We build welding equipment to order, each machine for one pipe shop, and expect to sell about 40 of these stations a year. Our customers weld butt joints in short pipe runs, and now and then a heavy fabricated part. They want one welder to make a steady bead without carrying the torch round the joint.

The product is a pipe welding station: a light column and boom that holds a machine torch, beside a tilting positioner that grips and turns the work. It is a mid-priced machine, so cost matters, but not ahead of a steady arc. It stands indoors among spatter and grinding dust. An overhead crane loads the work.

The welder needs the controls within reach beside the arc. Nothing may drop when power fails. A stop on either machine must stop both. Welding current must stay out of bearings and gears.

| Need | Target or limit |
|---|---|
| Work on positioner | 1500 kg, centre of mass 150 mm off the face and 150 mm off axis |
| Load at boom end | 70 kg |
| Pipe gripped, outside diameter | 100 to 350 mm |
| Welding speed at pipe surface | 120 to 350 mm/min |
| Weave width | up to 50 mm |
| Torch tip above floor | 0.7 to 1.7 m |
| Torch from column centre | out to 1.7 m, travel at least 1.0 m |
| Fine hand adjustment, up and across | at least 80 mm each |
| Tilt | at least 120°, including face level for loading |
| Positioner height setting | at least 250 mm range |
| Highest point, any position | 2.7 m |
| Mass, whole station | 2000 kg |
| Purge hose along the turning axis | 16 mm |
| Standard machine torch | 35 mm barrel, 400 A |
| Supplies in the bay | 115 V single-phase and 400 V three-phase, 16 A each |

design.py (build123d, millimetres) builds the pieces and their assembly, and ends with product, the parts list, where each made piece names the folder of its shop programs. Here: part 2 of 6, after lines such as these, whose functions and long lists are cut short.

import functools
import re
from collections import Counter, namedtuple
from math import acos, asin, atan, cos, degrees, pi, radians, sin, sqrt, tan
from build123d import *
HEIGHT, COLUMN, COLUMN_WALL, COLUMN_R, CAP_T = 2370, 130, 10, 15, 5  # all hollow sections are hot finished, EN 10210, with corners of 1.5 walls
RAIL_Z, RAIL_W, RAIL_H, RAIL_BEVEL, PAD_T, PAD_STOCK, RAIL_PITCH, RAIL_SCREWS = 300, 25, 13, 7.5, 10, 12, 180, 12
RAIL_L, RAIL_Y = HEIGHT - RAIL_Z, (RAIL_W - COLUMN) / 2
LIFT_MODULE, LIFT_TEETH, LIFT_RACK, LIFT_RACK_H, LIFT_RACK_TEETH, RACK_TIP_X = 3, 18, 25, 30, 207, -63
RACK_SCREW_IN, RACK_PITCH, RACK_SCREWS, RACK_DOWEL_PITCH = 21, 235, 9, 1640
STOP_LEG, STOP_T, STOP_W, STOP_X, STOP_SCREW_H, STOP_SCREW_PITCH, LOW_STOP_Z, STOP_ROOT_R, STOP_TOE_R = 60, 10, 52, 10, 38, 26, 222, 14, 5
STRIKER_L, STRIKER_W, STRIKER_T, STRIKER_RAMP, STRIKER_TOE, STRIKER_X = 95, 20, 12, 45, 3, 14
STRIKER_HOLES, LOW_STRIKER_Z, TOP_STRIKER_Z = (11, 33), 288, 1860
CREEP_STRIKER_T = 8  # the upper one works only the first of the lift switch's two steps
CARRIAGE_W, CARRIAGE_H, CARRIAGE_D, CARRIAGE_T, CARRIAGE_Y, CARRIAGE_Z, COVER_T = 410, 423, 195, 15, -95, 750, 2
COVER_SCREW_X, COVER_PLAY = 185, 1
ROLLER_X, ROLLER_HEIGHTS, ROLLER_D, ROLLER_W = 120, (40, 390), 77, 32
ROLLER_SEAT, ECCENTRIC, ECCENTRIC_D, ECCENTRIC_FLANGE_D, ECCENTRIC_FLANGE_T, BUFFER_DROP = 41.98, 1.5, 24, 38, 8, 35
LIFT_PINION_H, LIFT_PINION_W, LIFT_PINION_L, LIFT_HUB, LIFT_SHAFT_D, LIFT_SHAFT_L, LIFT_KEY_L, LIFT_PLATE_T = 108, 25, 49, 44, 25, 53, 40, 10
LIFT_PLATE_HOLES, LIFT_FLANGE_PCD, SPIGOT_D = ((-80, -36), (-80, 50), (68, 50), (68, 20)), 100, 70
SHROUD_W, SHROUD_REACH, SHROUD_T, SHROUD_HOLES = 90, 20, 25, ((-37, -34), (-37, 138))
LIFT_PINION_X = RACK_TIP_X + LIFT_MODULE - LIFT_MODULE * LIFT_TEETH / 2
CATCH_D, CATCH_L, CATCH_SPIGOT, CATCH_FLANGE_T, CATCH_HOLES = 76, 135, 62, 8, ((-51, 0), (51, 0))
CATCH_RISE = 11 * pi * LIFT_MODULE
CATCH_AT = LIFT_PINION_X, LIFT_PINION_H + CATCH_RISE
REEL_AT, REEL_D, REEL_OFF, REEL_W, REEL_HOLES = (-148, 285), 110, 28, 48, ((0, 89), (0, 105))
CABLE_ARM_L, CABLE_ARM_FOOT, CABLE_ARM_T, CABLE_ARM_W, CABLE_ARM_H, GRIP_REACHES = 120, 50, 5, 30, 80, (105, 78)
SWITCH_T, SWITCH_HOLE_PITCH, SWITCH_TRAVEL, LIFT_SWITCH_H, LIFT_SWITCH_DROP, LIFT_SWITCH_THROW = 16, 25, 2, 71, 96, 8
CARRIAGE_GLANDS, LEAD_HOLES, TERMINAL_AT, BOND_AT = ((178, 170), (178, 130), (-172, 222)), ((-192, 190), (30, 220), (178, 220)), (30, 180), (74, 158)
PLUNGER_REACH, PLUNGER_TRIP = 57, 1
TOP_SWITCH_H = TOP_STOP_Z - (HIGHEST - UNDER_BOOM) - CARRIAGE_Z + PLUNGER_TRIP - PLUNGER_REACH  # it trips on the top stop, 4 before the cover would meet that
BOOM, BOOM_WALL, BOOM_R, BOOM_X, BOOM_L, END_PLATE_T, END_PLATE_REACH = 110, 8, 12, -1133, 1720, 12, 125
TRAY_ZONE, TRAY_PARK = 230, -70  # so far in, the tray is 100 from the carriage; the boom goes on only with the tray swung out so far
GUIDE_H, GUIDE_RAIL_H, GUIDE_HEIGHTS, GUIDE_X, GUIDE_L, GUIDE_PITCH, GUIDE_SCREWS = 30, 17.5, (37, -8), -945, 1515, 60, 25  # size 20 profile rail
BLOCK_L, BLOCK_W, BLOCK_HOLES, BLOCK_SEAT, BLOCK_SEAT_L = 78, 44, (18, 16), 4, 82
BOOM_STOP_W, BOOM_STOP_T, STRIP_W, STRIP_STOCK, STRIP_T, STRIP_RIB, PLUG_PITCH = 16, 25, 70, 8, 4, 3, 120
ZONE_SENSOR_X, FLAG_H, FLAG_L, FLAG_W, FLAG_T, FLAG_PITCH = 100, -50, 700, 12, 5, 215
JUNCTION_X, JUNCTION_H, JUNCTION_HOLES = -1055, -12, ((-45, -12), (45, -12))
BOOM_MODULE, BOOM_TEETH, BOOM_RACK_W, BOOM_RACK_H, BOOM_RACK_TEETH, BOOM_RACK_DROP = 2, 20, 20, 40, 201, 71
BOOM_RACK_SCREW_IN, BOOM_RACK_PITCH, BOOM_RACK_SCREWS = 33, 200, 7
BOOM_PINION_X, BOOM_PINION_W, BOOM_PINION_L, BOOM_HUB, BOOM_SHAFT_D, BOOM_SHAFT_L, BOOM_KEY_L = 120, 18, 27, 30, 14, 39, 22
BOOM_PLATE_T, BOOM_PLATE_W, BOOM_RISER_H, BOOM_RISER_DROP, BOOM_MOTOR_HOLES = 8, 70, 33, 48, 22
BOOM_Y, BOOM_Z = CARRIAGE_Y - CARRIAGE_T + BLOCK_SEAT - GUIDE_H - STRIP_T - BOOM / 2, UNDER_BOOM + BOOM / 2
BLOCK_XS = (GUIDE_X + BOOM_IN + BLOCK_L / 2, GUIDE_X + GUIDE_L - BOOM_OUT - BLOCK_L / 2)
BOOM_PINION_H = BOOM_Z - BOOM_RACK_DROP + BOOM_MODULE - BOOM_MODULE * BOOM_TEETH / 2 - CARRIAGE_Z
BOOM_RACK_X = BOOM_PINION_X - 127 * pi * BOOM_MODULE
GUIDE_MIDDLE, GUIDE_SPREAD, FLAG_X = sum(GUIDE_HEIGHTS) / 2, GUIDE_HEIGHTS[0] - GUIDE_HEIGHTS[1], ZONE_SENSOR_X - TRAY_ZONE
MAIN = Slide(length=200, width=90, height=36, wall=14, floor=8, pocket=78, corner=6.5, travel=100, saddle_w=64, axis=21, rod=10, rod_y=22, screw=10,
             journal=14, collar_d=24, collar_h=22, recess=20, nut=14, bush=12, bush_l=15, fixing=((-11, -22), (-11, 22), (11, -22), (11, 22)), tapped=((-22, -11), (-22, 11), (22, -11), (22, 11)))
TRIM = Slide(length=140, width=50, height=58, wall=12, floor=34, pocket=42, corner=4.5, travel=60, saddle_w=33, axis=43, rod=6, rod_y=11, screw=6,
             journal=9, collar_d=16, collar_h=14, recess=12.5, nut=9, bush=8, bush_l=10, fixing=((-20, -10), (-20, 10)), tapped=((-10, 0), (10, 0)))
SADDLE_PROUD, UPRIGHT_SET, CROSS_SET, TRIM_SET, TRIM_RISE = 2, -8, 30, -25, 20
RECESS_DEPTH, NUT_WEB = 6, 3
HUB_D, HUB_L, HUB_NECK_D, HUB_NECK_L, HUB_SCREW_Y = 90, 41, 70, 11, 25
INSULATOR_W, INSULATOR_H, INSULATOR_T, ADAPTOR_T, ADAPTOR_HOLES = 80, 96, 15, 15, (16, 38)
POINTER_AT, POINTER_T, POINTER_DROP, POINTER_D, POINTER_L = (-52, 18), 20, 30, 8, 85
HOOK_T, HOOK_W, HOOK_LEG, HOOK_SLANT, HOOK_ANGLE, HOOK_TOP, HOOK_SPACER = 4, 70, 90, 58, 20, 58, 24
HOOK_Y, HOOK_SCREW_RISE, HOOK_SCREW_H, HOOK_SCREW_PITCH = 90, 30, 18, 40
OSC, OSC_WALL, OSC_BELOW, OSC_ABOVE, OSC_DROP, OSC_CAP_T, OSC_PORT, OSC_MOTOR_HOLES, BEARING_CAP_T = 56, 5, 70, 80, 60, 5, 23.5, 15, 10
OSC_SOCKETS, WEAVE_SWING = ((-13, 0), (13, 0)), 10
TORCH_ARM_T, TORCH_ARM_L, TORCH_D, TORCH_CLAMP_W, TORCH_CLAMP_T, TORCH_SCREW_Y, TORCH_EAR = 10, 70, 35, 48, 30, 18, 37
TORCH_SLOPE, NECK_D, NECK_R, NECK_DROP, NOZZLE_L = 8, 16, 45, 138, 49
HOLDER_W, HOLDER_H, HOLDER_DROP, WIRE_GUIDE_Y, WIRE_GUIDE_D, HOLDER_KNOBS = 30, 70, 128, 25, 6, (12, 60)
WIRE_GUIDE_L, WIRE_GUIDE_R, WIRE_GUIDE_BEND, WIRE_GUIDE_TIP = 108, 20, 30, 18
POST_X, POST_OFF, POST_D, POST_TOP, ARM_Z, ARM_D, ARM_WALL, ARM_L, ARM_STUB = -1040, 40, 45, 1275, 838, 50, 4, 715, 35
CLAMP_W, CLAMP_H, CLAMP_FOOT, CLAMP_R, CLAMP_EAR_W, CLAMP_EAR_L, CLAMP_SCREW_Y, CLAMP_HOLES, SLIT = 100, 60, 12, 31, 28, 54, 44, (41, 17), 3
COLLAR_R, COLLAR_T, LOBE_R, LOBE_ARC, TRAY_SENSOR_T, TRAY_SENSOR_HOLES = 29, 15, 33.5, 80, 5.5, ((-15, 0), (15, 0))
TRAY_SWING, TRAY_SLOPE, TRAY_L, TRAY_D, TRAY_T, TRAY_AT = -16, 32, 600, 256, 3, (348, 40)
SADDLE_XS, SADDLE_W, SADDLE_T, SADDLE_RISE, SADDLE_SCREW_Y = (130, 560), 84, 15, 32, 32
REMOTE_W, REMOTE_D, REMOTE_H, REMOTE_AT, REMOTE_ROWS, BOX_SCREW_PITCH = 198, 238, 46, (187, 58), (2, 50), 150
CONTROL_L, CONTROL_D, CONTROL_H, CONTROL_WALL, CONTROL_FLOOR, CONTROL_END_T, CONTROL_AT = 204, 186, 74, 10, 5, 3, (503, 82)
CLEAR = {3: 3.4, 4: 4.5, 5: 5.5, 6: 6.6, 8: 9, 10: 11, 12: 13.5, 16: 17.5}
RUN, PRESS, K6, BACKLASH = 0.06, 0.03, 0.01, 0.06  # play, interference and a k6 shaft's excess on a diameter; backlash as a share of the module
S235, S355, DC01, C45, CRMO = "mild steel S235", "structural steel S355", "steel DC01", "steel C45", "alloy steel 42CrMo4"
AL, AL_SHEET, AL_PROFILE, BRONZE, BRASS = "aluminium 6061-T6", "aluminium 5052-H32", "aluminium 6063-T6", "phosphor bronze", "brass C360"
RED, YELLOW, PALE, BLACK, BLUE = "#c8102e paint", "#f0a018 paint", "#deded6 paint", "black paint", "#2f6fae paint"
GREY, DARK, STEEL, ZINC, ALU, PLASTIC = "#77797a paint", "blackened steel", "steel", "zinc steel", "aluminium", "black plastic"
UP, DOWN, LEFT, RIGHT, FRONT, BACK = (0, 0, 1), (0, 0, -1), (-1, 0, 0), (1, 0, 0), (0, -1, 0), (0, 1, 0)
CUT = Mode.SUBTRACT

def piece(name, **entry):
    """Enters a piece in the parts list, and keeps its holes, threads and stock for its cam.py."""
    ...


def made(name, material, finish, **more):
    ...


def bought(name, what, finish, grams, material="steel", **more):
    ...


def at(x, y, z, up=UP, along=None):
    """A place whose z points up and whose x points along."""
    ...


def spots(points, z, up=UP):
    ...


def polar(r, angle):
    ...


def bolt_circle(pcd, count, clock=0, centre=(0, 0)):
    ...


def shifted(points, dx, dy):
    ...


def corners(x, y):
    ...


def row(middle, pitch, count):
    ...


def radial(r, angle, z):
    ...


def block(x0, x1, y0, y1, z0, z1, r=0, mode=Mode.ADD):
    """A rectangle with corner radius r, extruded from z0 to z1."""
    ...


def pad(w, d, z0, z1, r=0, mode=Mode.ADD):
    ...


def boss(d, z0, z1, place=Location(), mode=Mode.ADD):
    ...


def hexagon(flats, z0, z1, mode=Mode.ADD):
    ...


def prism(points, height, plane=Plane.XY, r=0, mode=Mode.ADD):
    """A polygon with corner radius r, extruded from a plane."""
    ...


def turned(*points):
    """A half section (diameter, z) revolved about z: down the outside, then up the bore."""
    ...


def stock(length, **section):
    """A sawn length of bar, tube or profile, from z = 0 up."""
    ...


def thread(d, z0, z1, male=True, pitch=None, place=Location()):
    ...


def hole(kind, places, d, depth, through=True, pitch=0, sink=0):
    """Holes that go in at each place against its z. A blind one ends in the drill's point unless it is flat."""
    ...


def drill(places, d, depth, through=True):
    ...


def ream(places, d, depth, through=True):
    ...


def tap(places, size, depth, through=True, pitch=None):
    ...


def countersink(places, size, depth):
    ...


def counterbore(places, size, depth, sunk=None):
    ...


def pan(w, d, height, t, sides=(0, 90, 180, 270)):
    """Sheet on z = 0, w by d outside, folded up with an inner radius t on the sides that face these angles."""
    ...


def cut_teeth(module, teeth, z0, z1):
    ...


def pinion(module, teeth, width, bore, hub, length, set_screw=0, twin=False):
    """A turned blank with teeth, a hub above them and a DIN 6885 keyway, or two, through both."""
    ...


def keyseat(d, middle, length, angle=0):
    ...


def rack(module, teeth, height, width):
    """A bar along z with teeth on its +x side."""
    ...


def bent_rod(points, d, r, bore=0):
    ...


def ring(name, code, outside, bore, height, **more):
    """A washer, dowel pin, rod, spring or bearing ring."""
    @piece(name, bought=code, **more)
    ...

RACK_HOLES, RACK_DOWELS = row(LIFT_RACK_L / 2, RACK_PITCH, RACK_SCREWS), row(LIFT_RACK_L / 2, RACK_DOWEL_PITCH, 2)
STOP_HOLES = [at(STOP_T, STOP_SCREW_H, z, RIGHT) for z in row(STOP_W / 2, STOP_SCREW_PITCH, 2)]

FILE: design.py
@made("Lift rack", C45, "#55575a steel")
def make_lift_rack():
    on_front = lambda heights: [at(LIFT_RACK_H / 2 - RACK_SCREW_IN, LIFT_RACK / 2, z, BACK) for z in heights]
    with BuildPart() as bar:
        rack(LIFT_MODULE, LIFT_RACK_TEETH, LIFT_RACK_H, LIFT_RACK)
        countersink(on_front(RACK_HOLES), 6, LIFT_RACK)
        ream(on_front(RACK_DOWELS), 8, LIFT_RACK)
    return bar.part


@made("Lift stop", S355, YELLOW)
def make_lift_stop():
    with BuildPart() as stop:
        with BuildSketch() as angle:  # milled from solid, for the root and toe radii of a rolled angle
            Polygon((0, 0), (STOP_LEG, 0), (STOP_LEG, STOP_T), (STOP_T, STOP_T), (STOP_T, STOP_LEG), (0, STOP_LEG), align=None)
            fillet(angle.vertices().sort_by_distance((STOP_T, STOP_T, 0))[0], STOP_ROOT_R)
            fillet(angle.vertices().sort_by_distance((STOP_LEG, STOP_LEG, 0))[:2], STOP_TOE_R)
        extrude(amount=STOP_W)
        drill(STOP_HOLES, CLEAR[10], STOP_T)
    return stop.part


def striker_ramp(t):
    prism([(0, 0), (STRIKER_L, 0), (STRIKER_L, STRIKER_TOE), (STRIKER_L - STRIKER_RAMP, t), (0, t)], STRIKER_W, Plane.XZ.offset(-STRIKER_W / 2))
    countersink([Pos(x, 0, t) for x in STRIKER_HOLES], 5, t)


@made("Striker", S235, ZINC)
def make_striker():
    with BuildPart() as striker:
        striker_ramp(STRIKER_T)
    return striker.part


@made("Creep striker", S235, ZINC)
def make_creep_striker():
    with BuildPart() as striker:
        striker_ramp(CREEP_STRIKER_T)
    return striker.part


# ---------------------------------------------------------------- carriage

BOOM_H = BOOM_Z - CARRIAGE_Z
ROLLERS = [(side * ROLLER_X, h) for h in ROLLER_HEIGHTS for side in (-1, 1)]
ECCENTRICS = shifted(ROLLERS, 0, -ECCENTRIC)
BUFFER = at(STOP_X, 0, CARRIAGE_T / 2, FRONT)
ROLLER_OFF = RAIL_Y - CARRIAGE_Y - ROLLER_W / 2
BLOCKS = [(x, BOOM_H + h) for x in BLOCK_XS for h in GUIDE_HEIGHTS]
BLOCK_SCREWS = [p for centre in BLOCKS for p in shifted(corners(*BLOCK_HOLES), *centre)]
BOOM_SENSORS = [*((x + side * (BLOCK_SEAT_L + BOOM_STOP_W) / 2, BOOM_H + GUIDE_MIDDLE) for x, side in zip(BLOCK_XS, (-1, 1))), (ZONE_SENSOR_X, BOOM_H + FLAG_H)]  # the first two look between the rails
RISER_HOLES = [(side * BOOM_MOTOR_HOLES, -BOOM_RISER_DROP) for side in (-1, 1)]
SWITCH_HOLES = [(x, 0) for x in row(0, SWITCH_HOLE_PITCH, 2)]
TERMINAL_HOLES = [(x, 0) for x in row(0, 62, 2)]
COVER_SCREWS = [at(side * COVER_SCREW_X, h, CARRIAGE_T / 2, way) for h, way in ((0, FRONT), (CARRIAGE_H, BACK)) for side in (-1, 1)]
CABLE_ARM = at(CARRIAGE_GLANDS[0][0] + CABLE_ARM_W / 2, CABLE_ARM_H, 0, LEFT, DOWN)
CABLE_ARM_HOLES = [at(CABLE_ARM_T, y, CABLE_ARM_W / 2, RIGHT) for y in row(30, 20, 2)]
GRIPS = [at(reach, CABLE_ARM_T, CABLE_ARM_W / 2, BACK) for reach in GRIP_REACHES]


@made("Carriage plate", S355, RED)
def make_carriage_plate():
    behind = lambda points: spots(points, 0, DOWN)
    with BuildPart() as plate:
        block(-CARRIAGE_W / 2, CARRIAGE_W / 2, 0, CARRIAGE_H, 0, CARRIAGE_T)
        boss(SPIGOT_D, 0, CARRIAGE_T, Pos(LIFT_PINION_X, LIFT_PINION_H), CUT)
        ream(behind(ECCENTRICS), ECCENTRIC_D, CARRIAGE_T)
        ream([Pos(*CATCH_AT, CARRIAGE_T)], CATCH_SPIGOT, CARRIAGE_T)
        counterbore(behind(BLOCK_SCREWS), 5, CARRIAGE_T)
        with BuildSketch(Plane.XY.offset(CARRIAGE_T)):  # seats for the guide blocks; their shoulders take the boom's 9.4 kN
            with Locations(*[(x, BOOM_H + GUIDE_MIDDLE) for x in BLOCK_XS]):
                RectangleRounded(BLOCK_SEAT_L, GUIDE_SPREAD + BLOCK_W + RUN, 3.5)
        extrude(amount=-BLOCK_SEAT, mode=CUT)
        tap(behind(shifted(LIFT_PLATE_HOLES, LIFT_PINION_X, LIFT_PINION_H) + shifted(RISER_HOLES, BOOM_PINION_X, BOOM_PINION_H)), 8, CARRIAGE_T)
        tap(behind(shifted(CATCH_HOLES, *CATCH_AT)), 10, CARRIAGE_T)
        tap([*at(*REEL_AT, 0, DOWN) * spots(REEL_HOLES, 0), *(CABLE_ARM * spot * Pos(0, 0, -CABLE_ARM_T) for spot in CABLE_ARM_HOLES)], 5, CARRIAGE_T)
        tap(behind(shifted(SWITCH_HOLES, STOP_X, TOP_SWITCH_H)), 5, CARRIAGE_T)
        tap(behind(shifted(SWITCH_HOLES, STRIKER_X, LIFT_SWITCH_H) + shifted(TERMINAL_HOLES, *TERMINAL_AT)), 5, CARRIAGE_T)
        tap(behind([BOND_AT, *shifted(SHROUD_HOLES, LIFT_PINION_X, LIFT_PINION_H)]), 5, CARRIAGE_T)
        tap(behind(BOOM_SENSORS), 12, CARRIAGE_T, pitch=1)
        tap(behind(CARRIAGE_GLANDS), 16, CARRIAGE_T, pitch=1.5)
        drill(behind(LEAD_HOLES), 11, CARRIAGE_T)
        tap(COVER_SCREWS, 5, 12, False)
        tap([BUFFER], 8, 18, False)  # its bolt meets the low stop before the rollers leave the rails
    return plate.part


@made("Carriage cover", DC01, RED)
def make_carriage_cover():
    """It hangs on the plate's top edge, with its play underneath."""
    half = (CARRIAGE_H + COVER_PLAY) / 2 + COVER_T
    with BuildPart() as cover:
        pan(CARRIAGE_W, 2 * half, CARRIAGE_D, COVER_T, (90, 270))
        drill([Rot(0, 0, a) * at(side * COVER_SCREW_X, half, CARRIAGE_D - CARRIAGE_T / 2, BACK) for a in (0, 180) for side in (-1, 1)], 6, COVER_T)
        drill([at(STOP_X, half, CARRIAGE_D - CARRIAGE_T / 2, BACK)], CLEAR[8], COVER_T)
    return cover.part


@made("Cover side", DC01, RED)
def make_cover_side():
    depth = CARRIAGE_D - CARRIAGE_T - COVER_T
    with BuildPart() as side:
        block(0, depth, -COVER_PLAY, CARRIAGE_H, 0, COVER_T, COVER_T)
        block(0, GUIDE_H + BOOM + 4, BOOM_H - BOOM / 2 - 4, BOOM_H + BOOM / 2 + 6, 0, COVER_T, mode=CUT)
        block(0, GUIDE_H + 4, BOOM_H - BOOM_RACK_DROP - 4, BOOM_H, 0, COVER_T, mode=CUT)
    return side.part


@made("Roller", CRMO, STEEL)
def make_roller():
    """A V groove for the rail, and an N7 seat for a 6004 bearing in each side."""
    middle, mouth = ROLLER_W / 2, RAIL_W / 2 - 1 + RUN / 2
    root, floor = ROLLER_D - 2 * RAIL_BEVEL, mouth - RAIL_BEVEL
    with BuildPart() as roller:
        turned((43, ROLLER_W), (ROLLER_D - 2, ROLLER_W), (ROLLER_D, ROLLER_W - 1), (ROLLER_D, middle + mouth), (root, middle + floor), (root, middle - floor), (ROLLER_D, middle - mouth),
               (ROLLER_D, 1), (ROLLER_D - 2, 0), (43, 0), (ROLLER_SEAT, 0.5), (ROLLER_SEAT, 12), (36, 12), (36, ROLLER_W - 12), (ROLLER_SEAT, ROLLER_W - 12), (ROLLER_SEAT, ROLLER_W - 0.5))
    return roller.part


@made("Roller stud", CRMO, STEEL)
def make_roller_stud():
    end = ROLLER_OFF + ROLLER_W
    with BuildPart() as stud:
        turned((0, end), (19, end), (20, end - 0.5), (20, ROLLER_OFF), (26, ROLLER_OFF), (26, ROLLER_OFF - 2), (34, ROLLER_OFF - 2), (34, 0), (16.98, 0), (16.98, -17), (16, -17.5), (16, -39.5), (13, -41), (0, -41))
        thread(16, -41, -21)
        tap([Pos(0, 0, end)], 8, 18, False)
    return stud.part


@made("Roller eccentric", C45, DARK)
def make_roller_eccentric():
    """Turned with a tommy bar, it takes up the roller's play, levels the boom and sets the pinion's mesh."""
    seat, end = ECCENTRIC_D - 0.02, 0.5 - CARRIAGE_T
    with BuildPart() as bush:
        turned((0, ECCENTRIC_FLANGE_T), (ECCENTRIC_FLANGE_D - 1, ECCENTRIC_FLANGE_T), (ECCENTRIC_FLANGE_D, ECCENTRIC_FLANGE_T - 0.5), (ECCENTRIC_FLANGE_D, 0), (seat, 0), (seat, end + 0.5), (seat - 1, end), (0, end))
        ream([Pos(0, ECCENTRIC, ECCENTRIC_FLANGE_T)], 17, ECCENTRIC_FLANGE_T - end)
        drill([radial(ECCENTRIC_FLANGE_D / 2, a, ECCENTRIC_FLANGE_T / 2) for a in (0, 180)], 4, 6, False)
    return bush.part


LIFT_UNIT = "helical worm geared motor 0.37 kW 90 V DC 5 A, 1400 rpm, 265:1, with 24 V spring brake and absolute encoder"


@bought("Lift gearmotor", LIFT_UNIT, BLUE, 16150, "aluminium")
def make_lift_gearmotor():
    worm = at(0, -50, 78, RIGHT)
    with BuildPart() as case:
        turned((0, 126), (70, 126), (76, 120), (80, 120), (80, 12), (120, 12), (120, 0), (SPIGOT_D - RUN, 0), (SPIGOT_D - RUN, -2.5), (SPIGOT_D - 1, -3), (0, -3))
        block(-60, 60, -88, 60, 36, 120, 16)
        boss(100, 55, 95, worm)
        boss(108, 95, 245, worm)
        boss(92, 245, 270, worm)  # brake
        boss(56, 270, 284, worm)  # encoder
        block(130, 190, -75, -25, 120, 152, 5)  # terminal box
        boss(30 + RUN, -3, 110, mode=CUT)
        tap(spots(bolt_circle(LIFT_FLANGE_PCD, 4, 45), 0, DOWN), 8, 12)
    return case.part


@bought("Lift output", LIFT_UNIT, STEEL, 850)
def make_lift_output():
    shoulder = LIFT_PINION_L - LIFT_SHAFT_L
    with BuildPart() as shaft:
        turned((0, 110), (30, 110), (30, shoulder), (LIFT_SHAFT_D + K6, shoulder), (LIFT_SHAFT_D + K6, 1 - LIFT_SHAFT_L), (LIFT_SHAFT_D - 1, -LIFT_SHAFT_L), (0, -LIFT_SHAFT_L))
        keyseat(LIFT_SHAFT_D, shoulder - LIFT_PINION_L / 2, LIFT_KEY_L)
    return shaft.part


@made("Lift pinion", CRMO, STEEL)
def make_lift_pinion():
    with BuildPart() as gear:
        pinion(LIFT_MODULE, LIFT_TEETH, LIFT_PINION_W, LIFT_SHAFT_D, LIFT_HUB, LIFT_PINION_L, 6)
    return gear.part


@made("Lift pinion guard", S235, RED)
def make_lift_pinion_guard():
    """Surrounds the lift's and the fall catch's pinions to within 4 of the rack."""
    with BuildPart() as guard:
        block(-SHROUD_W / 2, SHROUD_REACH, -SHROUD_W / 2, CATCH_RISE + SHROUD_W / 2, 0, SHROUD_T, 5)
        for rise in (0, CATCH_RISE):
            boss(SPIGOT_D, 0, SHROUD_T, Pos(0, rise), CUT)
        countersink(spots(SHROUD_HOLES, 0, DOWN), 5, SHROUD_T)
    return guard.part


@made("Lift motor plate", S235, ZINC)
def make_lift_motor_plate():
    with BuildPart() as plate:
        block(-95, 78, -48, 62, 0, LIFT_PLATE_T, 10)
        ream([Pos(0, 0, LIFT_PLATE_T)], SPIGOT_D, LIFT_PLATE_T)
        countersink(spots(bolt_circle(LIFT_FLANGE_PCD, 4, 45), 0, DOWN), 8, LIFT_PLATE_T)
        drill(spots(LIFT_PLATE_HOLES, LIFT_PLATE_T), CLEAR[8], LIFT_PLATE_T)
    return plate.part


# The fall catch has its own pinion in the rack and no wire. Whatever fails in the drive, 220 kg reach its 0.3 m/s in 5 mm,
# and its cone brake, 150 N m on a 27 mm radius or 5.5 kN, stops them in 3 mm more. Raising the carriage resets it.
CATCH_UNIT = "centrifugal overspeed safety brake for rack and pinion lifts, 300 kg, trips at 0.3 m/s, 150 N m, pinion module 3, 18 teeth"


@bought("Fall catch", CATCH_UNIT, YELLOW, 3200)
def make_fall_catch():
    spigot = CATCH_SPIGOT - RUN
    with BuildPart() as case:
        turned((0, CATCH_L), (CATCH_D - 8, CATCH_L), (CATCH_D, CATCH_L - 4), (CATCH_D, 35), (40, 35), (40, 0), (spigot, 0), (spigot, -11), (spigot - 2, -12), (0, -12))
        pad(124, 72, 0, CATCH_FLANGE_T, 12)
        boss(LIFT_SHAFT_D + RUN, -12, 110, mode=CUT)
        drill(spots(CATCH_HOLES, CATCH_FLANGE_T), CLEAR[10], CATCH_FLANGE_T)
    return case.part


@bought("Catch pinion", CATCH_UNIT, STEEL, 950)
def make_catch_pinion():
    end = LIFT_PLATE_T - LIFT_SHAFT_L
    with BuildPart() as shaft:
        boss(LIFT_MODULE * (LIFT_TEETH + 3), end, end + LIFT_PINION_W)
        cut_teeth(LIFT_MODULE, LIFT_TEETH, end, end + LIFT_PINION_W)
        boss(LIFT_SHAFT_D, end, 110)
    return shaft.part


@bought("Cable reel", "enclosed spring cable reel with slip rings, 8 cores 24 V 2 A, 1.5 m", BLACK, 750, "PA6")
def make_cable_reel():
    """Keeps the boom's cable taut over the whole stroke."""
    with BuildPart() as reel:
        boss(REEL_D, REEL_OFF, REEL_OFF + REEL_W)
        block(-11, 11, -15, 15, 0, REEL_OFF)
        block(-11, 11, -15, 113, 0, 4)
        drill(spots(REEL_HOLES, 4), CLEAR[5], 4)
    return reel.part


@made("Cable arm", AL_PROFILE, ALU)
def make_cable_arm():
    """The lift's two cable loops hang from it, clear of rail and rollers."""
    with BuildPart() as arm:
        stock(CABLE_ARM_W, type="angle", w=CABLE_ARM_L, h=CABLE_ARM_FOOT, wall=CABLE_ARM_T)
        drill(CABLE_ARM_HOLES, CLEAR[5], CABLE_ARM_T)
        tap(GRIPS, 16, CABLE_ARM_T, pitch=1.5)
    return arm.part


PLUNGER_SWITCH, SWITCH_NOSE = "roller plunger limit switch 24 V 3 A", at(0, 36, -10, BACK)


def plunger_switch():
    block(-20, 20, -10, 36, -SWITCH_T, 0, 3)
    boss(9 + RUN, -20 - 3 * SWITCH_TRAVEL, -4, SWITCH_NOSE, CUT)
    with Locations(SWITCH_NOSE):
        Box(6 + RUN, 6 + RUN, 8, mode=CUT)
    drill(spots(SWITCH_HOLES, 0), CLEAR[5], SWITCH_T)


def switch_plunger():
    roller = PLUNGER_REACH - 6
    boss(9, -20, -4, SWITCH_NOSE)
    block(-3, 3, 30, roller, -13, -7)
    boss(12, -15, -5, Pos(0, roller))


@bought("Top switch", PLUNGER_SWITCH + ", positive opening", GREY, 120, "zinc")
def make_top_switch():
    with BuildPart() as switch:
        plunger_switch()
        hole("flat", spots(SWITCH_HOLES, -SWITCH_T, DOWN), 10, 6, False)
    return switch.part


@bought("Top switch plunger", PLUNGER_SWITCH + ", positive opening", STEEL, 20)
def make_top_switch_plunger():
    with BuildPart() as plunger:
        switch_plunger()
    return plunger.part


LEVER_SWITCH, LEVER_PIVOT = "roller lever limit switch, two circuits in steps at 2.5 and 6.5 degrees, 24 V 3 A", at(0, 33, 9, LEFT)


@bought("Lift switch lever", LEVER_SWITCH, STEEL, 30)
def make_lift_switch_lever():
    roller = 11 + LIFT_SWITCH_THROW
    with BuildPart() as lever:
        prism([(29, 5), (LIFT_SWITCH_DROP, roller - 4), (LIFT_SWITCH_DROP, roller + 4), (29, 13)], 6, Plane.YZ.offset(-3))
        boss(6, -10, 10, LEVER_PIVOT)
        boss(16, -7, 7, at(0, LIFT_SWITCH_DROP, roller, RIGHT))
    return lever.part


@bought("Lift switch", LEVER_SWITCH, GREY, 120, "zinc")
def make_lift_switch():
    with BuildPart() as switch:
        block(-20, 20, -10, 40, 0, SWITCH_T, 3)
        block(-3.1, 3.1, 27, 40, 0, SWITCH_T, mode=CUT)
        boss(6 + RUN, -10.1, 10.1, LEVER_PIVOT, CUT)
        drill(spots(SWITCH_HOLES, SWITCH_T), CLEAR[5], SWITCH_T)
        hole("flat", spots(SWITCH_HOLES, SWITCH_T), 10, 6, False)
    return switch.part


@bought("Boom sensor", "inductive limit switch M12x1, 24 V, 4 mm", "nickel", 25, "brass")
def make_boom_sensor():
    with BuildPart() as sensor:
        boss(12, -18, 12)
        hexagon(17, 0, 4)
        thread(12, 0, -18, pitch=1)
    return sensor.part


@bought("Carriage terminals", "terminal block 24 way 10 A", "grey plastic", 70, "PA6")
def make_carriage_terminals():
    with BuildPart() as terminals:
        pad(74, 30, 0, 4, 3)
        pad(50, 30, 4, 24)
        drill(spots([(x, y) for x in row(0, 6, 8) for y in row(0, 8, 3)], 24), 4, 5, False)
        drill(spots(TERMINAL_HOLES, 4), CLEAR[5], 4)
    return terminals.part


BOOM_UNIT = "worm geared motor 40 W 90 V DC 0.7 A, 1800 rpm, 120:1, self-locking"


@bought("Boom gearmotor", BOOM_UNIT, GREY, 2370, "aluminium")
def make_boom_gearmotor():
    worm = at(0, -22, 32, LEFT)
    with BuildPart() as case:
        block(-32, 32, -36, 30, 0, 60, 8)
        boss(60, 32, 128, worm)
        boss(50, 128, 138, worm)
        boss(17 + RUN, 0, 50, mode=CUT)
        tap(spots(corners(BOOM_MOTOR_HOLES, BOOM_MOTOR_HOLES), 0, DOWN), 5, 11, False)
    return case.part


@bought("Boom output", BOOM_UNIT, STEEL, 130)
def make_boom_output():
    shoulder = BOOM_PINION_L - BOOM_SHAFT_L
    with BuildPart() as shaft:
        turned((0, 50), (17, 50), (17, shoulder), (BOOM_SHAFT_D + K6, shoulder), (BOOM_SHAFT_D + K6, 1 - BOOM_SHAFT_L), (BOOM_SHAFT_D - 1, -BOOM_SHAFT_L), (0, -BOOM_SHAFT_L))
        keyseat(BOOM_SHAFT_D, shoulder - BOOM_PINION_L / 2, BOOM_KEY_L)
    return shaft.part


@made("Boom pinion", CRMO, STEEL)
def make_boom_pinion():
    with BuildPart() as gear:
        pinion(BOOM_MODULE, BOOM_TEETH, BOOM_PINION_W, BOOM_SHAFT_D, BOOM_HUB, BOOM_PINION_L, 4)
    return gear.part


@made("Boom motor plate", S235, ZINC)
def make_boom_motor_plate():
    with BuildPart() as plate:
        block(-BOOM_PLATE_W / 2, BOOM_PLATE_W / 2, -BOOM_RISER_DROP - 15, 30, 0, BOOM_PLATE_T, 5)
        boss(20, 0, BOOM_PLATE_T, mode=CUT)
        countersink(spots(corners(BOOM_MOTOR_HOLES, BOOM_MOTOR_HOLES), 0, DOWN), 5, BOOM_PLATE_T)
        drill(spots(RISER_HOLES, BOOM_PLATE_T), CLEAR[8], BOOM_PLATE_T)
    return plate.part


@made("Boom motor riser", S235, ZINC)
def make_boom_motor_riser():
    with BuildPart() as riser:
        stock(BOOM_RISER_H, type="rect", w=BOOM_PLATE_W, h=30)
        drill(spots(shifted(RISER_HOLES, 0, BOOM_RISER_DROP), BOOM_RISER_H), CLEAR[8], BOOM_RISER_H)
    return riser.part


# ---------------------------------------------------------------- boom

GUIDE_HOLES = row(GUIDE_L / 2, GUIDE_PITCH, GUIDE_SCREWS)
BOOM_RACK_HOLES = row(BOOM_RACK_TEETH * pi * BOOM_MODULE / 2, BOOM_RACK_PITCH, BOOM_RACK_SCREWS)
BOOM_STOP_XS = (GUIDE_X - BOOM_STOP_W / 2, GUIDE_X + GUIDE_L + BOOM_STOP_W / 2)
FLAG_HOLES = row(FLAG_L / 2, FLAG_PITCH, 4)
REEL_PLUG = 0, REEL_AT[1] - BOOM_H - JUNCTION_H, CARRIAGE_Y + REEL_OFF + REEL_W / 2 - BOOM_Y - BOOM / 2
HOOK_HOLES = [(HOOK_SCREW_RISE, y) for y in row(HOOK_Y, HOOK_SCREW_PITCH, 2)]


def guide_section(play=0):
    half = [(10, 0), (10, 6), (7.5, 8.5), (7.5, 10.5), (10, 13), (10, GUIDE_RAIL_H + play)]
    return [(y + play, z) for y, z in half] + [(-y - play, z) for y, z in reversed(half)]


@made("Boom", S355, RED)
def make_boom():
    """The tube lies along z with its back on +x."""
    on_back = lambda points: [at(BOOM / 2, h, x - BOOM_X, RIGHT) for x, h in points]
    with BuildPart() as boom:
        stock(BOOM_L, type="box", w=BOOM, h=BOOM, wall=BOOM_WALL, r=BOOM_R)
        tap(on_back([(GUIDE_X + x, h) for x in GUIDE_HOLES for h in GUIDE_HEIGHTS]), 5, BOOM_WALL)
        tap(on_back([(BOOM_RACK_X + x, BOOM_RACK_SCREW_IN - BOOM_RACK_DROP) for x in BOOM_RACK_HOLES]), 6, BOOM_WALL)
        tap(on_back([(x, h) for x in BOOM_STOP_XS for h in GUIDE_HEIGHTS]), 6, BOOM_WALL)
        tap(on_back(shifted(JUNCTION_HOLES, JUNCTION_X, JUNCTION_H)), 5, BOOM_WALL)
        tap([at(-BOOM / 2, h, POST_X + x - BOOM_X, LEFT) for x, h in corners(*CLAMP_HOLES)], 8, BOOM_WALL)
        tap([at(-BOOM / 2, (CLAMP_H + COLLAR_T) / 2, POST_X + x - BOOM_X, LEFT) for x, _ in TRAY_SENSOR_HOLES], 3, BOOM_WALL)
    return boom.part


@made("Boom cap", S235, RED)
def make_boom_cap():
    with BuildPart() as cap:
        pad(BOOM, BOOM, 0, CAP_T, BOOM_R)
    return cap.part


@made("Boom end plate", S235, RED)
def make_boom_end_plate():
    with BuildPart() as plate:
        block(-BOOM / 2, BOOM / 2, -BOOM / 2, END_PLATE_REACH, 0, END_PLATE_T, BOOM_R)
        tap(spots([*MAIN.fixing, *HOOK_HOLES], END_PLATE_T), 6, END_PLATE_T)
    return plate.part


@made("Guide strip", S235, RED)
def make_guide_strip():
    """Plug and stitch welded to the straightened boom, then milled: two level seats, and a rib between them that takes the rails' shear."""
    seat, rib = STRIP_T - STRIP_STOCK / 2, GUIDE_SPREAD / 2 - 10
    with BuildPart() as strip:
        stock(GUIDE_L, type="rect", w=STRIP_STOCK, h=STRIP_W)
        drill([at(STRIP_STOCK / 2, 0, z, RIGHT) for z in row(GUIDE_L / 2, PLUG_PITCH, GUIDE_L // PLUG_PITCH + 1)], 12, STRIP_STOCK)
        block(seat + STRIP_RIB, STRIP_STOCK, -rib, rib, 0, GUIDE_L, mode=CUT)
        for edges in ((-STRIP_W, -rib), (rib, STRIP_W)):
            block(seat, STRIP_STOCK, *edges, 0, GUIDE_L, mode=CUT)
        drill([at(seat, h - GUIDE_MIDDLE, z, RIGHT) for h in GUIDE_HEIGHTS for z in GUIDE_HOLES], CLEAR[5], STRIP_T)
    return strip.part


@made("Zone flag", S235, ZINC)
def make_zone_flag():
    """The third boom sensor sees it for as long as the tray is clear of the carriage."""
    with BuildPart() as flag:
        stock(FLAG_L, type="rect", w=FLAG_T, h=FLAG_W)
        countersink([at(FLAG_T / 2, 0, z, RIGHT) for z in FLAG_HOLES], 4, FLAG_T)
    return flag.part


@bought("Guide rail", "profile guide rail size 20, hardened, 1515 long", STEEL, 3350)
def make_guide_rail():
    with BuildPart() as rail:
        prism(guide_section(), GUIDE_L, Plane.YZ)
        counterbore([Pos(x, 0, GUIDE_RAIL_H) for x in GUIDE_HOLES], 5, GUIDE_RAIL_H, 8.5)
    return rail.part


@bought("Guide block", "sealed linear ball guide block size 20, 27 kN", STEEL, 300)
def make_guide_block():
    with BuildPart() as runner:
        pad(51, BLOCK_W, 4.6, GUIDE_H)
        pad(BLOCK_L, BLOCK_W - 2, 5, GUIDE_H - 1)
        prism(guide_section(RUN / 2), BLOCK_L, Plane.YZ.offset(-BLOCK_L / 2), mode=CUT)
        tap(spots(corners(*BLOCK_HOLES), GUIDE_H), 5, 6, False)
    return runner.part


@made("Boom rack", C45, "#55575a steel")
def make_boom_rack():
    with BuildPart() as bar:
        rack(BOOM_MODULE, BOOM_RACK_TEETH, BOOM_RACK_H, BOOM_RACK_W)
        countersink([at(BOOM_RACK_H / 2 - BOOM_RACK_SCREW_IN, BOOM_RACK_W / 2, z, BACK) for z in BOOM_RACK_HOLES], 6, BOOM_RACK_W)
        tap([at(BOOM_RACK_H / 2 - BOOM_RACK_DROP - FLAG_H, BOOM_RACK_W / 2, FLAG_X - BOOM_RACK_X + z, BACK) for z in FLAG_HOLES], 4, 9, False)
    return bar.part


@made("Boom stop", S235, ZINC)
def make_boom_stop():
    with BuildPart() as stop:
        stock(GUIDE_HEIGHTS[0] - GUIDE_HEIGHTS[1] + 20, type="rect", w=BOOM_STOP_W, h=BOOM_STOP_T)
        countersink([at(0, BOOM_STOP_T / 2, h - GUIDE_HEIGHTS[1] + 10, BACK) for h in GUIDE_HEIGHTS], 6, BOOM_STOP_T)
    return stop.part


@bought("Boom junction", "insulated junction box with 400 A torch coupling and keyed sockets", BLACK, 450, "PA6")
def make_boom_junction():
    """The welding set's hose and remote lead hang on the hose hook and plug in underneath."""
    with BuildPart() as junction:
        pad(116, 56, 0, 44, 6)
        boss(24, 44, REEL_PLUG[2] + 12, Pos(*REEL_PLUG[:2]))  # angled plug that grips the reel's cable
        counterbore(spots(JUNCTION_HOLES, 44), 5, 44, 38)
        for x in row(0, 50, 2):
            hole("flat", [at(x, -28, 22, FRONT)], 24, 14, False)
    return junction.part


# ---------------------------------------------------------------- welding head

def rod_locks(s):
    """Where set screws bear on the rods, in the -x wall."""
    return spots([((s.wall - s.length) / 2, side * s.rod_y) for side in (-1, 1)], s.axis + s.rod / 2)


def slide_body(s):
    """A trough along x, with two rod bores, and the screw's bearing in its +x wall."""
    pad(s.length, s.width, 0, s.height, 2)
    pad(s.length - 2 * s.wall, s.pocket, s.floor, s.height, s.corner, CUT)
    ream([at(end * s.length / 2, side * s.rod_y, s.axis, way) for end, way in ((1, RIGHT), (-1, LEFT)) for side in (-1, 1)], s.rod, s.wall)
    ream([at(s.length / 2, 0, s.axis, RIGHT)], s.journal, s.wall)
    countersink(spots(s.fixing, s.floor), 6, s.floor)
    over_rod = s.height - s.axis - s.rod / 2
    tap([lock * Pos(0, 0, over_rod) for lock in rod_locks(s)], 4, over_rod + 1)


def saddle_length(s):
    return s.length - 2 * s.wall - s.travel


def bush_seats(s):
    return [at(end * saddle_length(s) / 2, side * s.rod_y, s.axis, way) for end, way in ((1, RIGHT), (-1, LEFT)) for side in (-1, 1)]


def nut_seat(s):
    return at(saddle_length(s) / 2 - RECESS_DEPTH - NUT_WEB, 0, s.axis, LEFT)

def slide_saddle(s, size, depth):
    """It runs on four bushes; the head's weight rests on the bronze nut through a web."""
    length, top = saddle_length(s), s.height + SADDLE_PROUD
    pad(length, s.saddle_w, s.floor + 1, top)
    ream(bush_seats(s)[:2], s.bush, length)
    hole("flat", [at(length / 2, 0, s.axis, RIGHT)], s.recess, RECESS_DEPTH, False)  # room for the collar's nut
    hole("flat", [at(-length / 2, 0, s.axis, LEFT)], s.nut, length - RECESS_DEPTH - NUT_WEB, False)
    drill([at(length / 2 - RECESS_DEPTH, 0, s.axis, RIGHT)], CLEAR[s.screw], NUT_WEB)
    tap(spots(s.tapped, top), size, depth, False)


def slide_nut(s):
    d, length = s.nut - RUN, 2.5 * s.screw
    turned((0, length), (d - 0.6, length), (d, length - 0.3), (d, 0.3), (d - 0.6, 0), (0, 0))
    tap([Pos(0, 0, length)], s.screw, length)


def slide_bush(name, s):
    return ring(name, f"PTFE-lined wrapped bush ISO 3547 {s.rod} x {s.bush} x {s.bush_l}", s.bush, s.rod + 0.02, s.bush_l, finish="bronze", material="bronze")


def slide_collar(s):
    """The screw's journal and thrust face, locked on the screw between the knob and a thin nut."""
    end = -s.wall - 0.1
    turned((0, s.collar_h), (s.collar_d - 2, s.collar_h), (s.collar_d, s.collar_h - 1), (s.collar_d, 0), (s.journal - RUN, 0), (s.journal - RUN, end + 0.3), (s.journal - 0.6, end), (0, end))
    tap([Pos(0, 0, s.collar_h)], s.screw, s.collar_h - end)


@made("Slide body", AL, "#8a8c8d anodised aluminium")
def make_slide_body():
    with BuildPart() as body:
        slide_body(MAIN)
    return body.part


@made("Slide saddle", AL, ALU)
def make_slide_saddle():
    with BuildPart() as saddle:
        slide_saddle(MAIN, 6, 14)
    return saddle.part


@made("Slide nut", BRONZE, "bronze")
def make_slide_nut():
    with BuildPart() as insert:
        slide_nut(MAIN)
    return insert.part


@made("Slide collar", "stainless steel 303", "stainless steel")
def make_slide_collar():
    with BuildPart() as collar:
        slide_collar(MAIN)
    return collar.part


@made("Trim body", AL, ALU)
def make_trim_body():
    with BuildPart() as body:
        slide_body(TRIM)
        tap([at(POINTER_AT[0], -TRIM.width / 2, POINTER_AT[1], FRONT)], 6, 14, False)
    return body.part


@made("Trim saddle", AL, ALU)
def make_trim_saddle():
    with BuildPart() as saddle:
        slide_saddle(TRIM, 5, 9)
    return saddle.part


@made("Trim slide nut", BRONZE, "bronze")
def make_trim_slide_nut():
    with BuildPart() as insert:
        slide_nut(TRIM)
    return insert.part


@made("Trim collar", "stainless steel 303", "stainless steel")
def make_trim_collar():
    with BuildPart() as collar:
        slide_collar(TRIM)
    return collar.part


HUB_HOLES = [(0, -HUB_SCREW_Y), (0, HUB_SCREW_Y)]


@made("Head hub", AL, "#8a8c8d anodised aluminium")
def make_head_hub():
    rim = HUB_L - HUB_NECK_L
    with BuildPart() as hub:
        turned((0, HUB_L), (HUB_NECK_D - 1, HUB_L), (HUB_NECK_D, HUB_L - 0.5), (HUB_NECK_D, rim), (HUB_D - 2, rim), (HUB_D, rim - 1),
               (HUB_D, rim / 2 + 2), (HUB_D - 8, rim / 2 + 2), (HUB_D - 8, rim / 2 - 2), (HUB_D, rim / 2 - 2), (HUB_D, 1), (HUB_D - 2, 0), (0, 0))
        counterbore(spots(MAIN.tapped, HUB_L), 6, HUB_L, 13)
        tap(spots(HUB_HOLES, HUB_L), 8, 18, False)
    return hub.part


@made("Insulator", "phenolic laminate", "#c8622a plastic")
def make_insulator():
    with BuildPart() as plate:
        pad(INSULATOR_W, INSULATOR_H, 0, INSULATOR_T, 3)
        drill(spots(HUB_HOLES, INSULATOR_T), CLEAR[8], INSULATOR_T)
        hole("flat", spots(HUB_HOLES, INSULATOR_T), 18, 9, False)
        tap(spots(corners(*ADAPTOR_HOLES), INSULATOR_T), 6, INSULATOR_T)
    return plate.part


@made("Head adaptor", AL, ALU)
def make_head_adaptor():
    with BuildPart() as plate:
        pad(TRIM.width, INSULATOR_H, 0, ADAPTOR_T, 3)
        drill(spots(HUB_HOLES, ADAPTOR_T), 20, ADAPTOR_T)  # air round the earthed screw heads
        counterbore(spots(corners(*ADAPTOR_HOLES), ADAPTOR_T), 6, ADAPTOR_T)
        tap(spots([(y, x + TRIM_RISE) for x, y in TRIM.fixing], ADAPTOR_T), 6, ADAPTOR_T)
    return plate.part


@made("Pointer block", AL, ALU)
def make_pointer_block():
    """Holds a rod for a seam pointer or lamp."""
    with BuildPart() as holder:
        block(-POINTER_DROP - 20, 10, -13, 13, 0, POINTER_T, 3)
        drill([Pos(0, 0, POINTER_T)], CLEAR[6], POINTER_T)
        ream([at(-POINTER_DROP, 13, POINTER_T / 2, BACK)], POINTER_D, 26)
        tap([Pos(-POINTER_DROP, 0, POINTER_T)], 4, (POINTER_T - POINTER_D) / 2 + 1)
    return holder.part


HOOK_RUN, HOOK_RISE = polar(HOOK_SLANT, 90 - HOOK_ANGLE)
HOOK_CROWN = Pos(-HOOK_T / 2 - HOOK_RUN - HOOK_TOP / 2, 0, HOOK_LEG + HOOK_RISE + HOOK_T / 2)


@made("Hose hook", S235, "#8a8c8d zinc steel")
def make_hose_hook():
    line = [(0, 0), (0, HOOK_LEG), (-HOOK_RUN, HOOK_LEG + HOOK_RISE), (-HOOK_RUN - HOOK_TOP, HOOK_LEG + HOOK_RISE), (-2 * HOOK_RUN - HOOK_TOP, HOOK_LEG)]
    with BuildPart() as hook:
        with BuildLine(Plane.XZ):
            FilletPolyline(*shifted(line, -HOOK_T / 2, 0), radius=1.5 * HOOK_T)
        with BuildSketch():
            Rectangle(HOOK_T, HOOK_W, align=(Align.MAX, Align.CENTER))
        sweep()
        drill([at(0, y, HOOK_SCREW_H, RIGHT) for y in row(0, HOOK_SCREW_PITCH, 2)], CLEAR[6], HOOK_T)
        drill([HOOK_CROWN], CLEAR[8], HOOK_T)
    return hook.part


@made("Hook spacer", S235, ZINC)
def make_hook_spacer():
    with BuildPart() as spacer:
        stock(HOOK_SPACER, type="tube", d=15, wall=4)
    return spacer.part


OSC_L = OSC_BELOW + OSC_ABOVE


@made("Oscillator housing", AL_PROFILE, ALU)
def make_oscillator_housing():
    half, room = OSC / 2, OSC / 2 - OSC_WALL
    side = [(half, 2 - half), (half, -12), (half - 1.5, -11), (half - 1.5, -9), (half, -8), (half, 8), (half - 1.5, 9), (half - 1.5, 11), (half, 12), (half, half - 2)]
    four = lambda points: [(c * x - s * y, s * x + c * y) for c, s in ((1, 0), (0, 1), (-1, 0), (0, -1)) for x, y in points]
    fixing = [OSC_BELOW + OSC_DROP + x for x, _ in TRIM.tapped]
    with BuildPart() as housing:
        stock(OSC_L, type="polygon", outline=four(side), holes=[four([(room, 4 - room), (room, room - 4)])])
        drill([at(-half, 0, OSC_BELOW, LEFT)], 22, OSC_WALL)
        drill([at(-half, y, OSC_BELOW + z, LEFT) for y, z in corners(OSC_MOTOR_HOLES, OSC_MOTOR_HOLES)], CLEAR[4], OSC_WALL)
        drill([at(-half, 0, z, LEFT) for z in fixing], 12, OSC_WALL)  # the driver's way to the far wall
        countersink([at(room, 0, z, LEFT) for z in fixing], 5, OSC_WALL)
        tap(spots(corners(OSC_PORT, OSC_PORT), OSC_L) + spots(corners(OSC_PORT, OSC_PORT), 0, DOWN), 3, 9, False)
    return housing.part


@made("Oscillator cap", AL_SHEET, ALU)
def make_oscillator_cap():
    with BuildPart() as cap:
        pad(OSC, OSC, 0, OSC_CAP_T, 3)
        drill(spots(corners(OSC_PORT, OSC_PORT), OSC_CAP_T), CLEAR[3], OSC_CAP_T)
        tap(spots(OSC_SOCKETS, OSC_CAP_T), 12, OSC_CAP_T, pitch=1)
    return cap.part


@made("Oscillator foot", AL_SHEET, ALU)
def make_oscillator_foot():
    with BuildPart() as foot:
        pad(OSC, OSC, 0, OSC_CAP_T, 3)
        drill(spots(corners(OSC_PORT, OSC_PORT), OSC_CAP_T), CLEAR[3], OSC_CAP_T)
    return foot.part


@bought("Oscillator socket", "keyed M12 socket with plug, 5 pole 4 A", "nickel", 25, "brass")
def make_oscillator_socket():
    with BuildPart() as socket:
        turned((0, 30), (9, 30), (12, 20), (15, 20), (15, 8), (12, 8), (12, -8), (0, -8))
        hexagon(17, 0, 4)
        thread(12, 0, -8, pitch=1)
    return socket.part


WEAVE_UNIT = "NEMA 17 stepper worm gearmotor 24 V 1 A, 30:1, hollow output, with home sensor"


@bought("Weave gearmotor", WEAVE_UNIT, BLACK, 520, "aluminium")
def make_weave_gearmotor():
    with BuildPart() as case:
        pad(37, 46, -41, 0, 2)
        prism([(x, z - 23) for x, z in [(21, -17), (21, 17), (17, 21), (-17, 21), (-21, 17), (-21, -17), (-17, -21), (17, -21)]], 42, Plane.XZ.offset(23))
        block(-8, 8, 23, 33, -28, -12)  # home sensor
        boss(18 + RUN, -36, 0, mode=CUT)
        tap(spots(corners(OSC_MOTOR_HOLES, OSC_MOTOR_HOLES), 0), 4, 12, False)
    return case.part


@bought("Weave output", WEAVE_UNIT, "bronze", 50, "bronze")
def make_weave_output():
    with BuildPart() as sleeve:
        boss(18, -36, 0)
        with BuildSketch():
            Circle(5)
            with Locations((4, 0)):
                Rectangle(2, 10, align=(Align.MIN, Align.CENTER), mode=CUT)
        extrude(amount=-36, mode=CUT)
    return sleeve.part


@made("Bearing cap", AL, ALU)
def make_bearing_cap():
    with BuildPart() as cap:
        pad(44, 44, 0, BEARING_CAP_T, 5)
        boss(28, 0, 8, mode=CUT)  # 6001 seat
        drill([at(0, 0, 8, DOWN)], 22, BEARING_CAP_T - 8)
        counterbore(spots(corners(OSC_MOTOR_HOLES, OSC_MOTOR_HOLES), BEARING_CAP_T), 4, BEARING_CAP_T)
    return cap.part


ARM_OFF, CLIP_GROOVE = BEARING_CAP_T + 2, 1.25


@piece("Weave clip", bought="DIN6799 10")
def make_weave_clip():
    with BuildPart() as clip:
        boss(20, 0, 1.2)
        boss(10, 0, 1.2, mode=CUT)
        block(0, 11, -4.2, 4.2, 0, 1.2, mode=CUT)
    return clip.part


@made("Weave shaft", CRMO, DARK)
def make_weave_shaft():
    """z = 0 is the housing's outer face."""
    end = ARM_OFF + TORCH_ARM_T
    with BuildPart() as shaft:
        turned((0, end), (11, end), (11.98, end - 0.5), (11.98, ARM_OFF), (16, ARM_OFF), (16, 8), (12 + K6, 8), (12 + K6, 0), (10, 0), (10, -CLIP_GROOVE),
               (11.5, -CLIP_GROOVE), (11.5, -3), (11, -3.5), (9.96, -3.5), (9.96, -24.5), (9, -25), (0, -25))
        block(4, 7, -7, 7, -25, -4, mode=CUT)  # driving flat
        block(5, 7, -7, 7, ARM_OFF + 1, end, mode=CUT)  # flat for the arm's set screw
    return shaft.part


TORCH_ARM_HOLES = [(TORCH_ARM_L, -TORCH_SCREW_Y), (TORCH_ARM_L, TORCH_SCREW_Y)]


@made("Torch arm", AL_SHEET, ALU)
def make_torch_arm():
    half, far = TORCH_CLAMP_W / 2, TORCH_ARM_L + TORCH_CLAMP_T / 2
    with BuildPart() as arm:
        prism([(-15, -15), (15, -15), (far - TORCH_CLAMP_T, -half), (far, -half), (far, half), (far - TORCH_CLAMP_T, half), (15, 15), (-15, 15)], TORCH_ARM_T, r=5)
        ream([Pos(0, 0, TORCH_ARM_T)], 12, TORCH_ARM_T)
        drill(spots(TORCH_ARM_HOLES, TORCH_ARM_T), CLEAR[5], TORCH_ARM_T)
        tap([at(0, 15, TORCH_ARM_T / 2, BACK)], 5, 10)
    return arm.part


@made("Torch clamp", AL, "#3c3c3e anodised aluminium")
def make_torch_clamp():
    half = TORCH_CLAMP_W / 2
    with BuildPart() as clamp:
        block(-half, half, -TORCH_EAR - 8, half, 0, TORCH_CLAMP_T, 3)
        boss(TORCH_D, 0, TORCH_CLAMP_T, mode=CUT)  # 35 mm machine torch barrel
        block(-SLIT / 2, SLIT / 2, -TORCH_EAR - 8, 0, 0, TORCH_CLAMP_T, mode=CUT)
        drill([at(half, -TORCH_EAR, TORCH_CLAMP_T / 2, RIGHT)], CLEAR[6], half - SLIT / 2)
        tap([at(-half, -TORCH_EAR, TORCH_CLAMP_T / 2, LEFT)], 6, half - SLIT / 2)
        tap([at(half, y, TORCH_CLAMP_T / 2, RIGHT) for _, y in TORCH_ARM_HOLES], 5, 11.5, False)
    return clamp.part


TORCH = "water-cooled machine welding torch 400 A with swan neck"


@bought("Torch handle", TORCH, PLASTIC, 600, "PA6")
def make_torch_handle():
    with BuildPart() as handle:
        turned((0, 175), (22, 175), (26, 150), (33, 145), (33, 125), (TORCH_D, 123), (TORCH_D, 4), (26, 0), (0, 0))
    return handle.part


NECK_REACH = TORCH_ARM_L - TORCH_CLAMP_T / 2 - 6


@bought("Torch neck", TORCH, "chrome", 280, "brass")
def make_torch_neck():
    """The origin is on the weave axis, where the barrel's line and the nozzle's meet."""
    with BuildPart() as neck:
        bent_rod([(0, *polar(NECK_REACH, 180 - TORCH_SLOPE)), (0, 0, 0), (0, 0, -NECK_DROP)], NECK_D, NECK_R)
        boss(12, -NECK_DROP - 10, -NECK_DROP)
        thread(12, -NECK_DROP, -NECK_DROP - 10, pitch=1)
        boss(3, -NECK_DROP - NOZZLE_L - 6, -NECK_DROP - 10)  # electrode
    return neck.part


@bought("Gas nozzle", "conical gas nozzle 22 x 49", "copper", 55, "copper")
def make_gas_nozzle():
    with BuildPart() as nozzle:
        turned((12, 0), (22, 0), (22, -28), (15, -NOZZLE_L), (12, -NOZZLE_L))
        thread(12, 0, -12, False, 1)
    return nozzle.part


HOLDER_TAPS = [at(0, -HOLDER_W / 2, HOLDER_KNOBS[0], FRONT), at(-HOLDER_W / 2, WIRE_GUIDE_Y, HOLDER_KNOBS[1], LEFT)]


@made("Guide holder", AL, ALU)
def make_guide_holder():
    with BuildPart() as holder:
        block(-HOLDER_W / 2, HOLDER_W / 2 - 4, -HOLDER_W / 2, WIRE_GUIDE_Y + 8, 0, HOLDER_H)
        drill([Pos(0, 0, HOLDER_H)], NECK_D + 0.1, HOLDER_H)
        drill([Pos(0, WIRE_GUIDE_Y, HOLDER_H)], WIRE_GUIDE_D + 0.1, HOLDER_H)
        tap(HOLDER_TAPS[:1], 6, (HOLDER_W - NECK_D) / 2 + 1)
        tap(HOLDER_TAPS[1:], 6, HOLDER_W / 2 - 0.5, False)
    return holder.part


@made("Wire guide", "copper", "copper")
def make_wire_guide():
    knee = WIRE_GUIDE_R * tan(radians(WIRE_GUIDE_BEND / 2))
    drop, reach = polar(knee + WIRE_GUIDE_TIP, WIRE_GUIDE_BEND)
    with BuildPart() as guide:
        bent_rod([(0, 0, 0), (0, 0, -WIRE_GUIDE_L - knee), (0, -reach, -WIRE_GUIDE_L - knee - drop)], WIRE_GUIDE_D, WIRE_GUIDE_R, 3)
    return guide.part


# ---------------------------------------------------------------- post, tray and controls

CLAMP_FEET = [at(x, POST_OFF - CLAMP_FOOT, CLAMP_H / 2 + h, FRONT) for x, h in corners(*CLAMP_HOLES)]
CLAMP_HEIGHTS = row(CLAMP_H / 2, 2 * CLAMP_HOLES[1], 2)
TRAY_HOLES = [(x, side * SADDLE_SCREW_Y) for x in SADDLE_XS for side in (-1, 1)]
BOX_FEET = [(x, 55) for x in row(0, BOX_SCREW_PITCH, 2)]
COLLAR_MIDDLE = BOOM_Z + (CLAMP_H + COLLAR_T) / 2
POST_PINS = [at(0, 0, z - ARM_Z, FRONT) for z in (COLLAR_MIDDLE, BOOM_Z - CLAMP_H / 2 - 3.3)]  # the lower one keeps the post from rising


@made("Post clamp", AL, "#8a8c8d anodised aluminium")
def make_post_clamp():
    with BuildPart() as clamp:
        with BuildSketch() as plan:
            Circle(CLAMP_R)
            Rectangle(CLAMP_EAR_W, CLAMP_EAR_L, align=(Align.CENTER, Align.MAX))
            Rectangle(2 * CLAMP_R - 8, POST_OFF, align=(Align.CENTER, Align.MIN))
            with Locations((0, POST_OFF)):
                Rectangle(CLAMP_W, CLAMP_FOOT, align=(Align.CENTER, Align.MAX))
            fillet(plan.vertices().filter_by(lambda v: 1 < abs(v.X) < CLAMP_R - 1 and -CLAMP_R < v.Y < POST_OFF - 1), 6.5)
        extrude(amount=CLAMP_H)
        boss(POST_D, 0, CLAMP_H, mode=CUT)
        block(-SLIT / 2, SLIT / 2, -CLAMP_EAR_L, 0, 0, CLAMP_H, mode=CUT)
        drill([foot * at(0, 0, -CLAMP_FOOT, DOWN) for foot in CLAMP_FEET], CLEAR[8], CLAMP_FOOT)
        drill([at(CLAMP_EAR_W / 2, -CLAMP_SCREW_Y, z, RIGHT) for z in CLAMP_HEIGHTS], CLEAR[8], (CLAMP_EAR_W - SLIT) / 2)
        tap([at(-CLAMP_EAR_W / 2, -CLAMP_SCREW_Y, z, LEFT) for z in CLAMP_HEIGHTS], 8, (CLAMP_EAR_W - SLIT) / 2)
    return clamp.part


@made("Post", S235, "#9a9c9c zinc steel")
def make_post():
    with BuildPart() as post:
        stock(POST_TOP - ARM_Z, type="round", d=POST_D)
        boss(ARM_D, -POST_D, POST_D, at(0, 0, 0, RIGHT), CUT)  # coped to the arm
        drill([pin * Pos(0, 0, POST_D / 2) for pin in POST_PINS], 6, POST_D)
    return post.part


@made("Post collar", S235, "#9a9c9c zinc steel")
def make_post_collar():
    """Pinned to the post, it carries the tray on the slackened clamp. Its lobe faces the tray sensor once the tray is swung out."""
    with BuildPart() as collar:
        with BuildSketch() as plan:
            Circle(LOBE_R)
            Polygon((0, 0), *(polar(2 * LOBE_R, 90 - TRAY_SWING - TRAY_PARK + a) for a in (0, LOBE_ARC)), align=None, mode=Mode.INTERSECT)
            Circle(COLLAR_R)
            fillet(plan.vertices().filter_by(lambda v: v.X < 0), 1.5)
            Circle(POST_D / 2 + 0.3, mode=CUT)
        extrude(amount=COLLAR_T)
        drill([at(0, -COLLAR_R, COLLAR_T / 2, FRONT)], 6, 2 * COLLAR_R)
    return collar.part


@bought("Tray sensor", "flat inductive sensor 40 x 14 x 5.5, 24 V, 2 mm", PLASTIC, 15, "PA6")
def make_tray_sensor():
    with BuildPart() as sensor:
        pad(40, 14, 0, TRAY_SENSOR_T, 2)
        countersink(spots(TRAY_SENSOR_HOLES, TRAY_SENSOR_T), 3, TRAY_SENSOR_T)
    return sensor.part


@made("Tray arm", S235, "#9a9c9c zinc steel")
def make_tray_arm():
    with BuildPart() as arm:
        stock(ARM_L, type="tube", d=ARM_D, wall=ARM_WALL)
    return arm.part


@made("Tray saddle", S235, "#9a9c9c zinc steel")
def make_tray_saddle():
    with BuildPart() as saddle:
        block(-SADDLE_W / 2, SADDLE_W / 2, 8, SADDLE_RISE, 0, SADDLE_T)
        boss(ARM_D, 0, SADDLE_T, mode=CUT)
        tap([at(side * SADDLE_SCREW_Y, SADDLE_RISE, SADDLE_T / 2, BACK) for side in (-1, 1)], 4, 12, False)
    return saddle.part


@made("Tray", S235, RED)
def make_tray():
    own = lambda points: shifted(points, -TRAY_AT[0], -TRAY_AT[1])
    with BuildPart() as tray:
        pad(TRAY_L, TRAY_D, 0, TRAY_T, 4)
        countersink(spots(own(TRAY_HOLES), TRAY_T), 4, TRAY_T)
        drill(spots(own(shifted(BOX_FEET, *REMOTE_AT) + shifted(BOX_FEET, *CONTROL_AT)), TRAY_T), CLEAR[5], TRAY_T)
    return tray.part


REMOTE = "welding set remote 24 V with volt and wire speed displays"
REMOTE_FACE, REMOTE_KNOB_X, GUARD_SPAN = REMOTE_H - 2, 24, 90
REMOTE_GUARDS = [at(side * REMOTE_W / 2, -20, REMOTE_H - 10, out) for side, out in ((-1, LEFT), (1, RIGHT))]


@bought("Remote case", REMOTE, BLACK, 1500, "aluminium")
def make_remote_case():
    with BuildPart() as case:
        pad(REMOTE_W, REMOTE_D, 0, REMOTE_H, 6)
        chamfer(case.faces().sort_by(Axis.Z)[-1].edges(), 2)
        block(-90, 90, -62, 100, REMOTE_FACE - 2, REMOTE_H, 10, CUT)
        tap(spots(BOX_FEET, 0, DOWN), 5, 10, False)
        for y in REMOTE_ROWS:
            boss(6, -2, 15, Pos(REMOTE_KNOB_X, y, REMOTE_FACE))
        hole("flat", [guard * Pos(x, 0) for guard in REMOTE_GUARDS for x in row(0, GUARD_SPAN, 2)], 6, 8, False)
        boss(26, 0, 22, at(0, -REMOTE_D / 2, 22, FRONT))  # 14-pin plug
        boss(20, 22, 50, at(0, -REMOTE_D / 2, 22, FRONT))
    return case.part
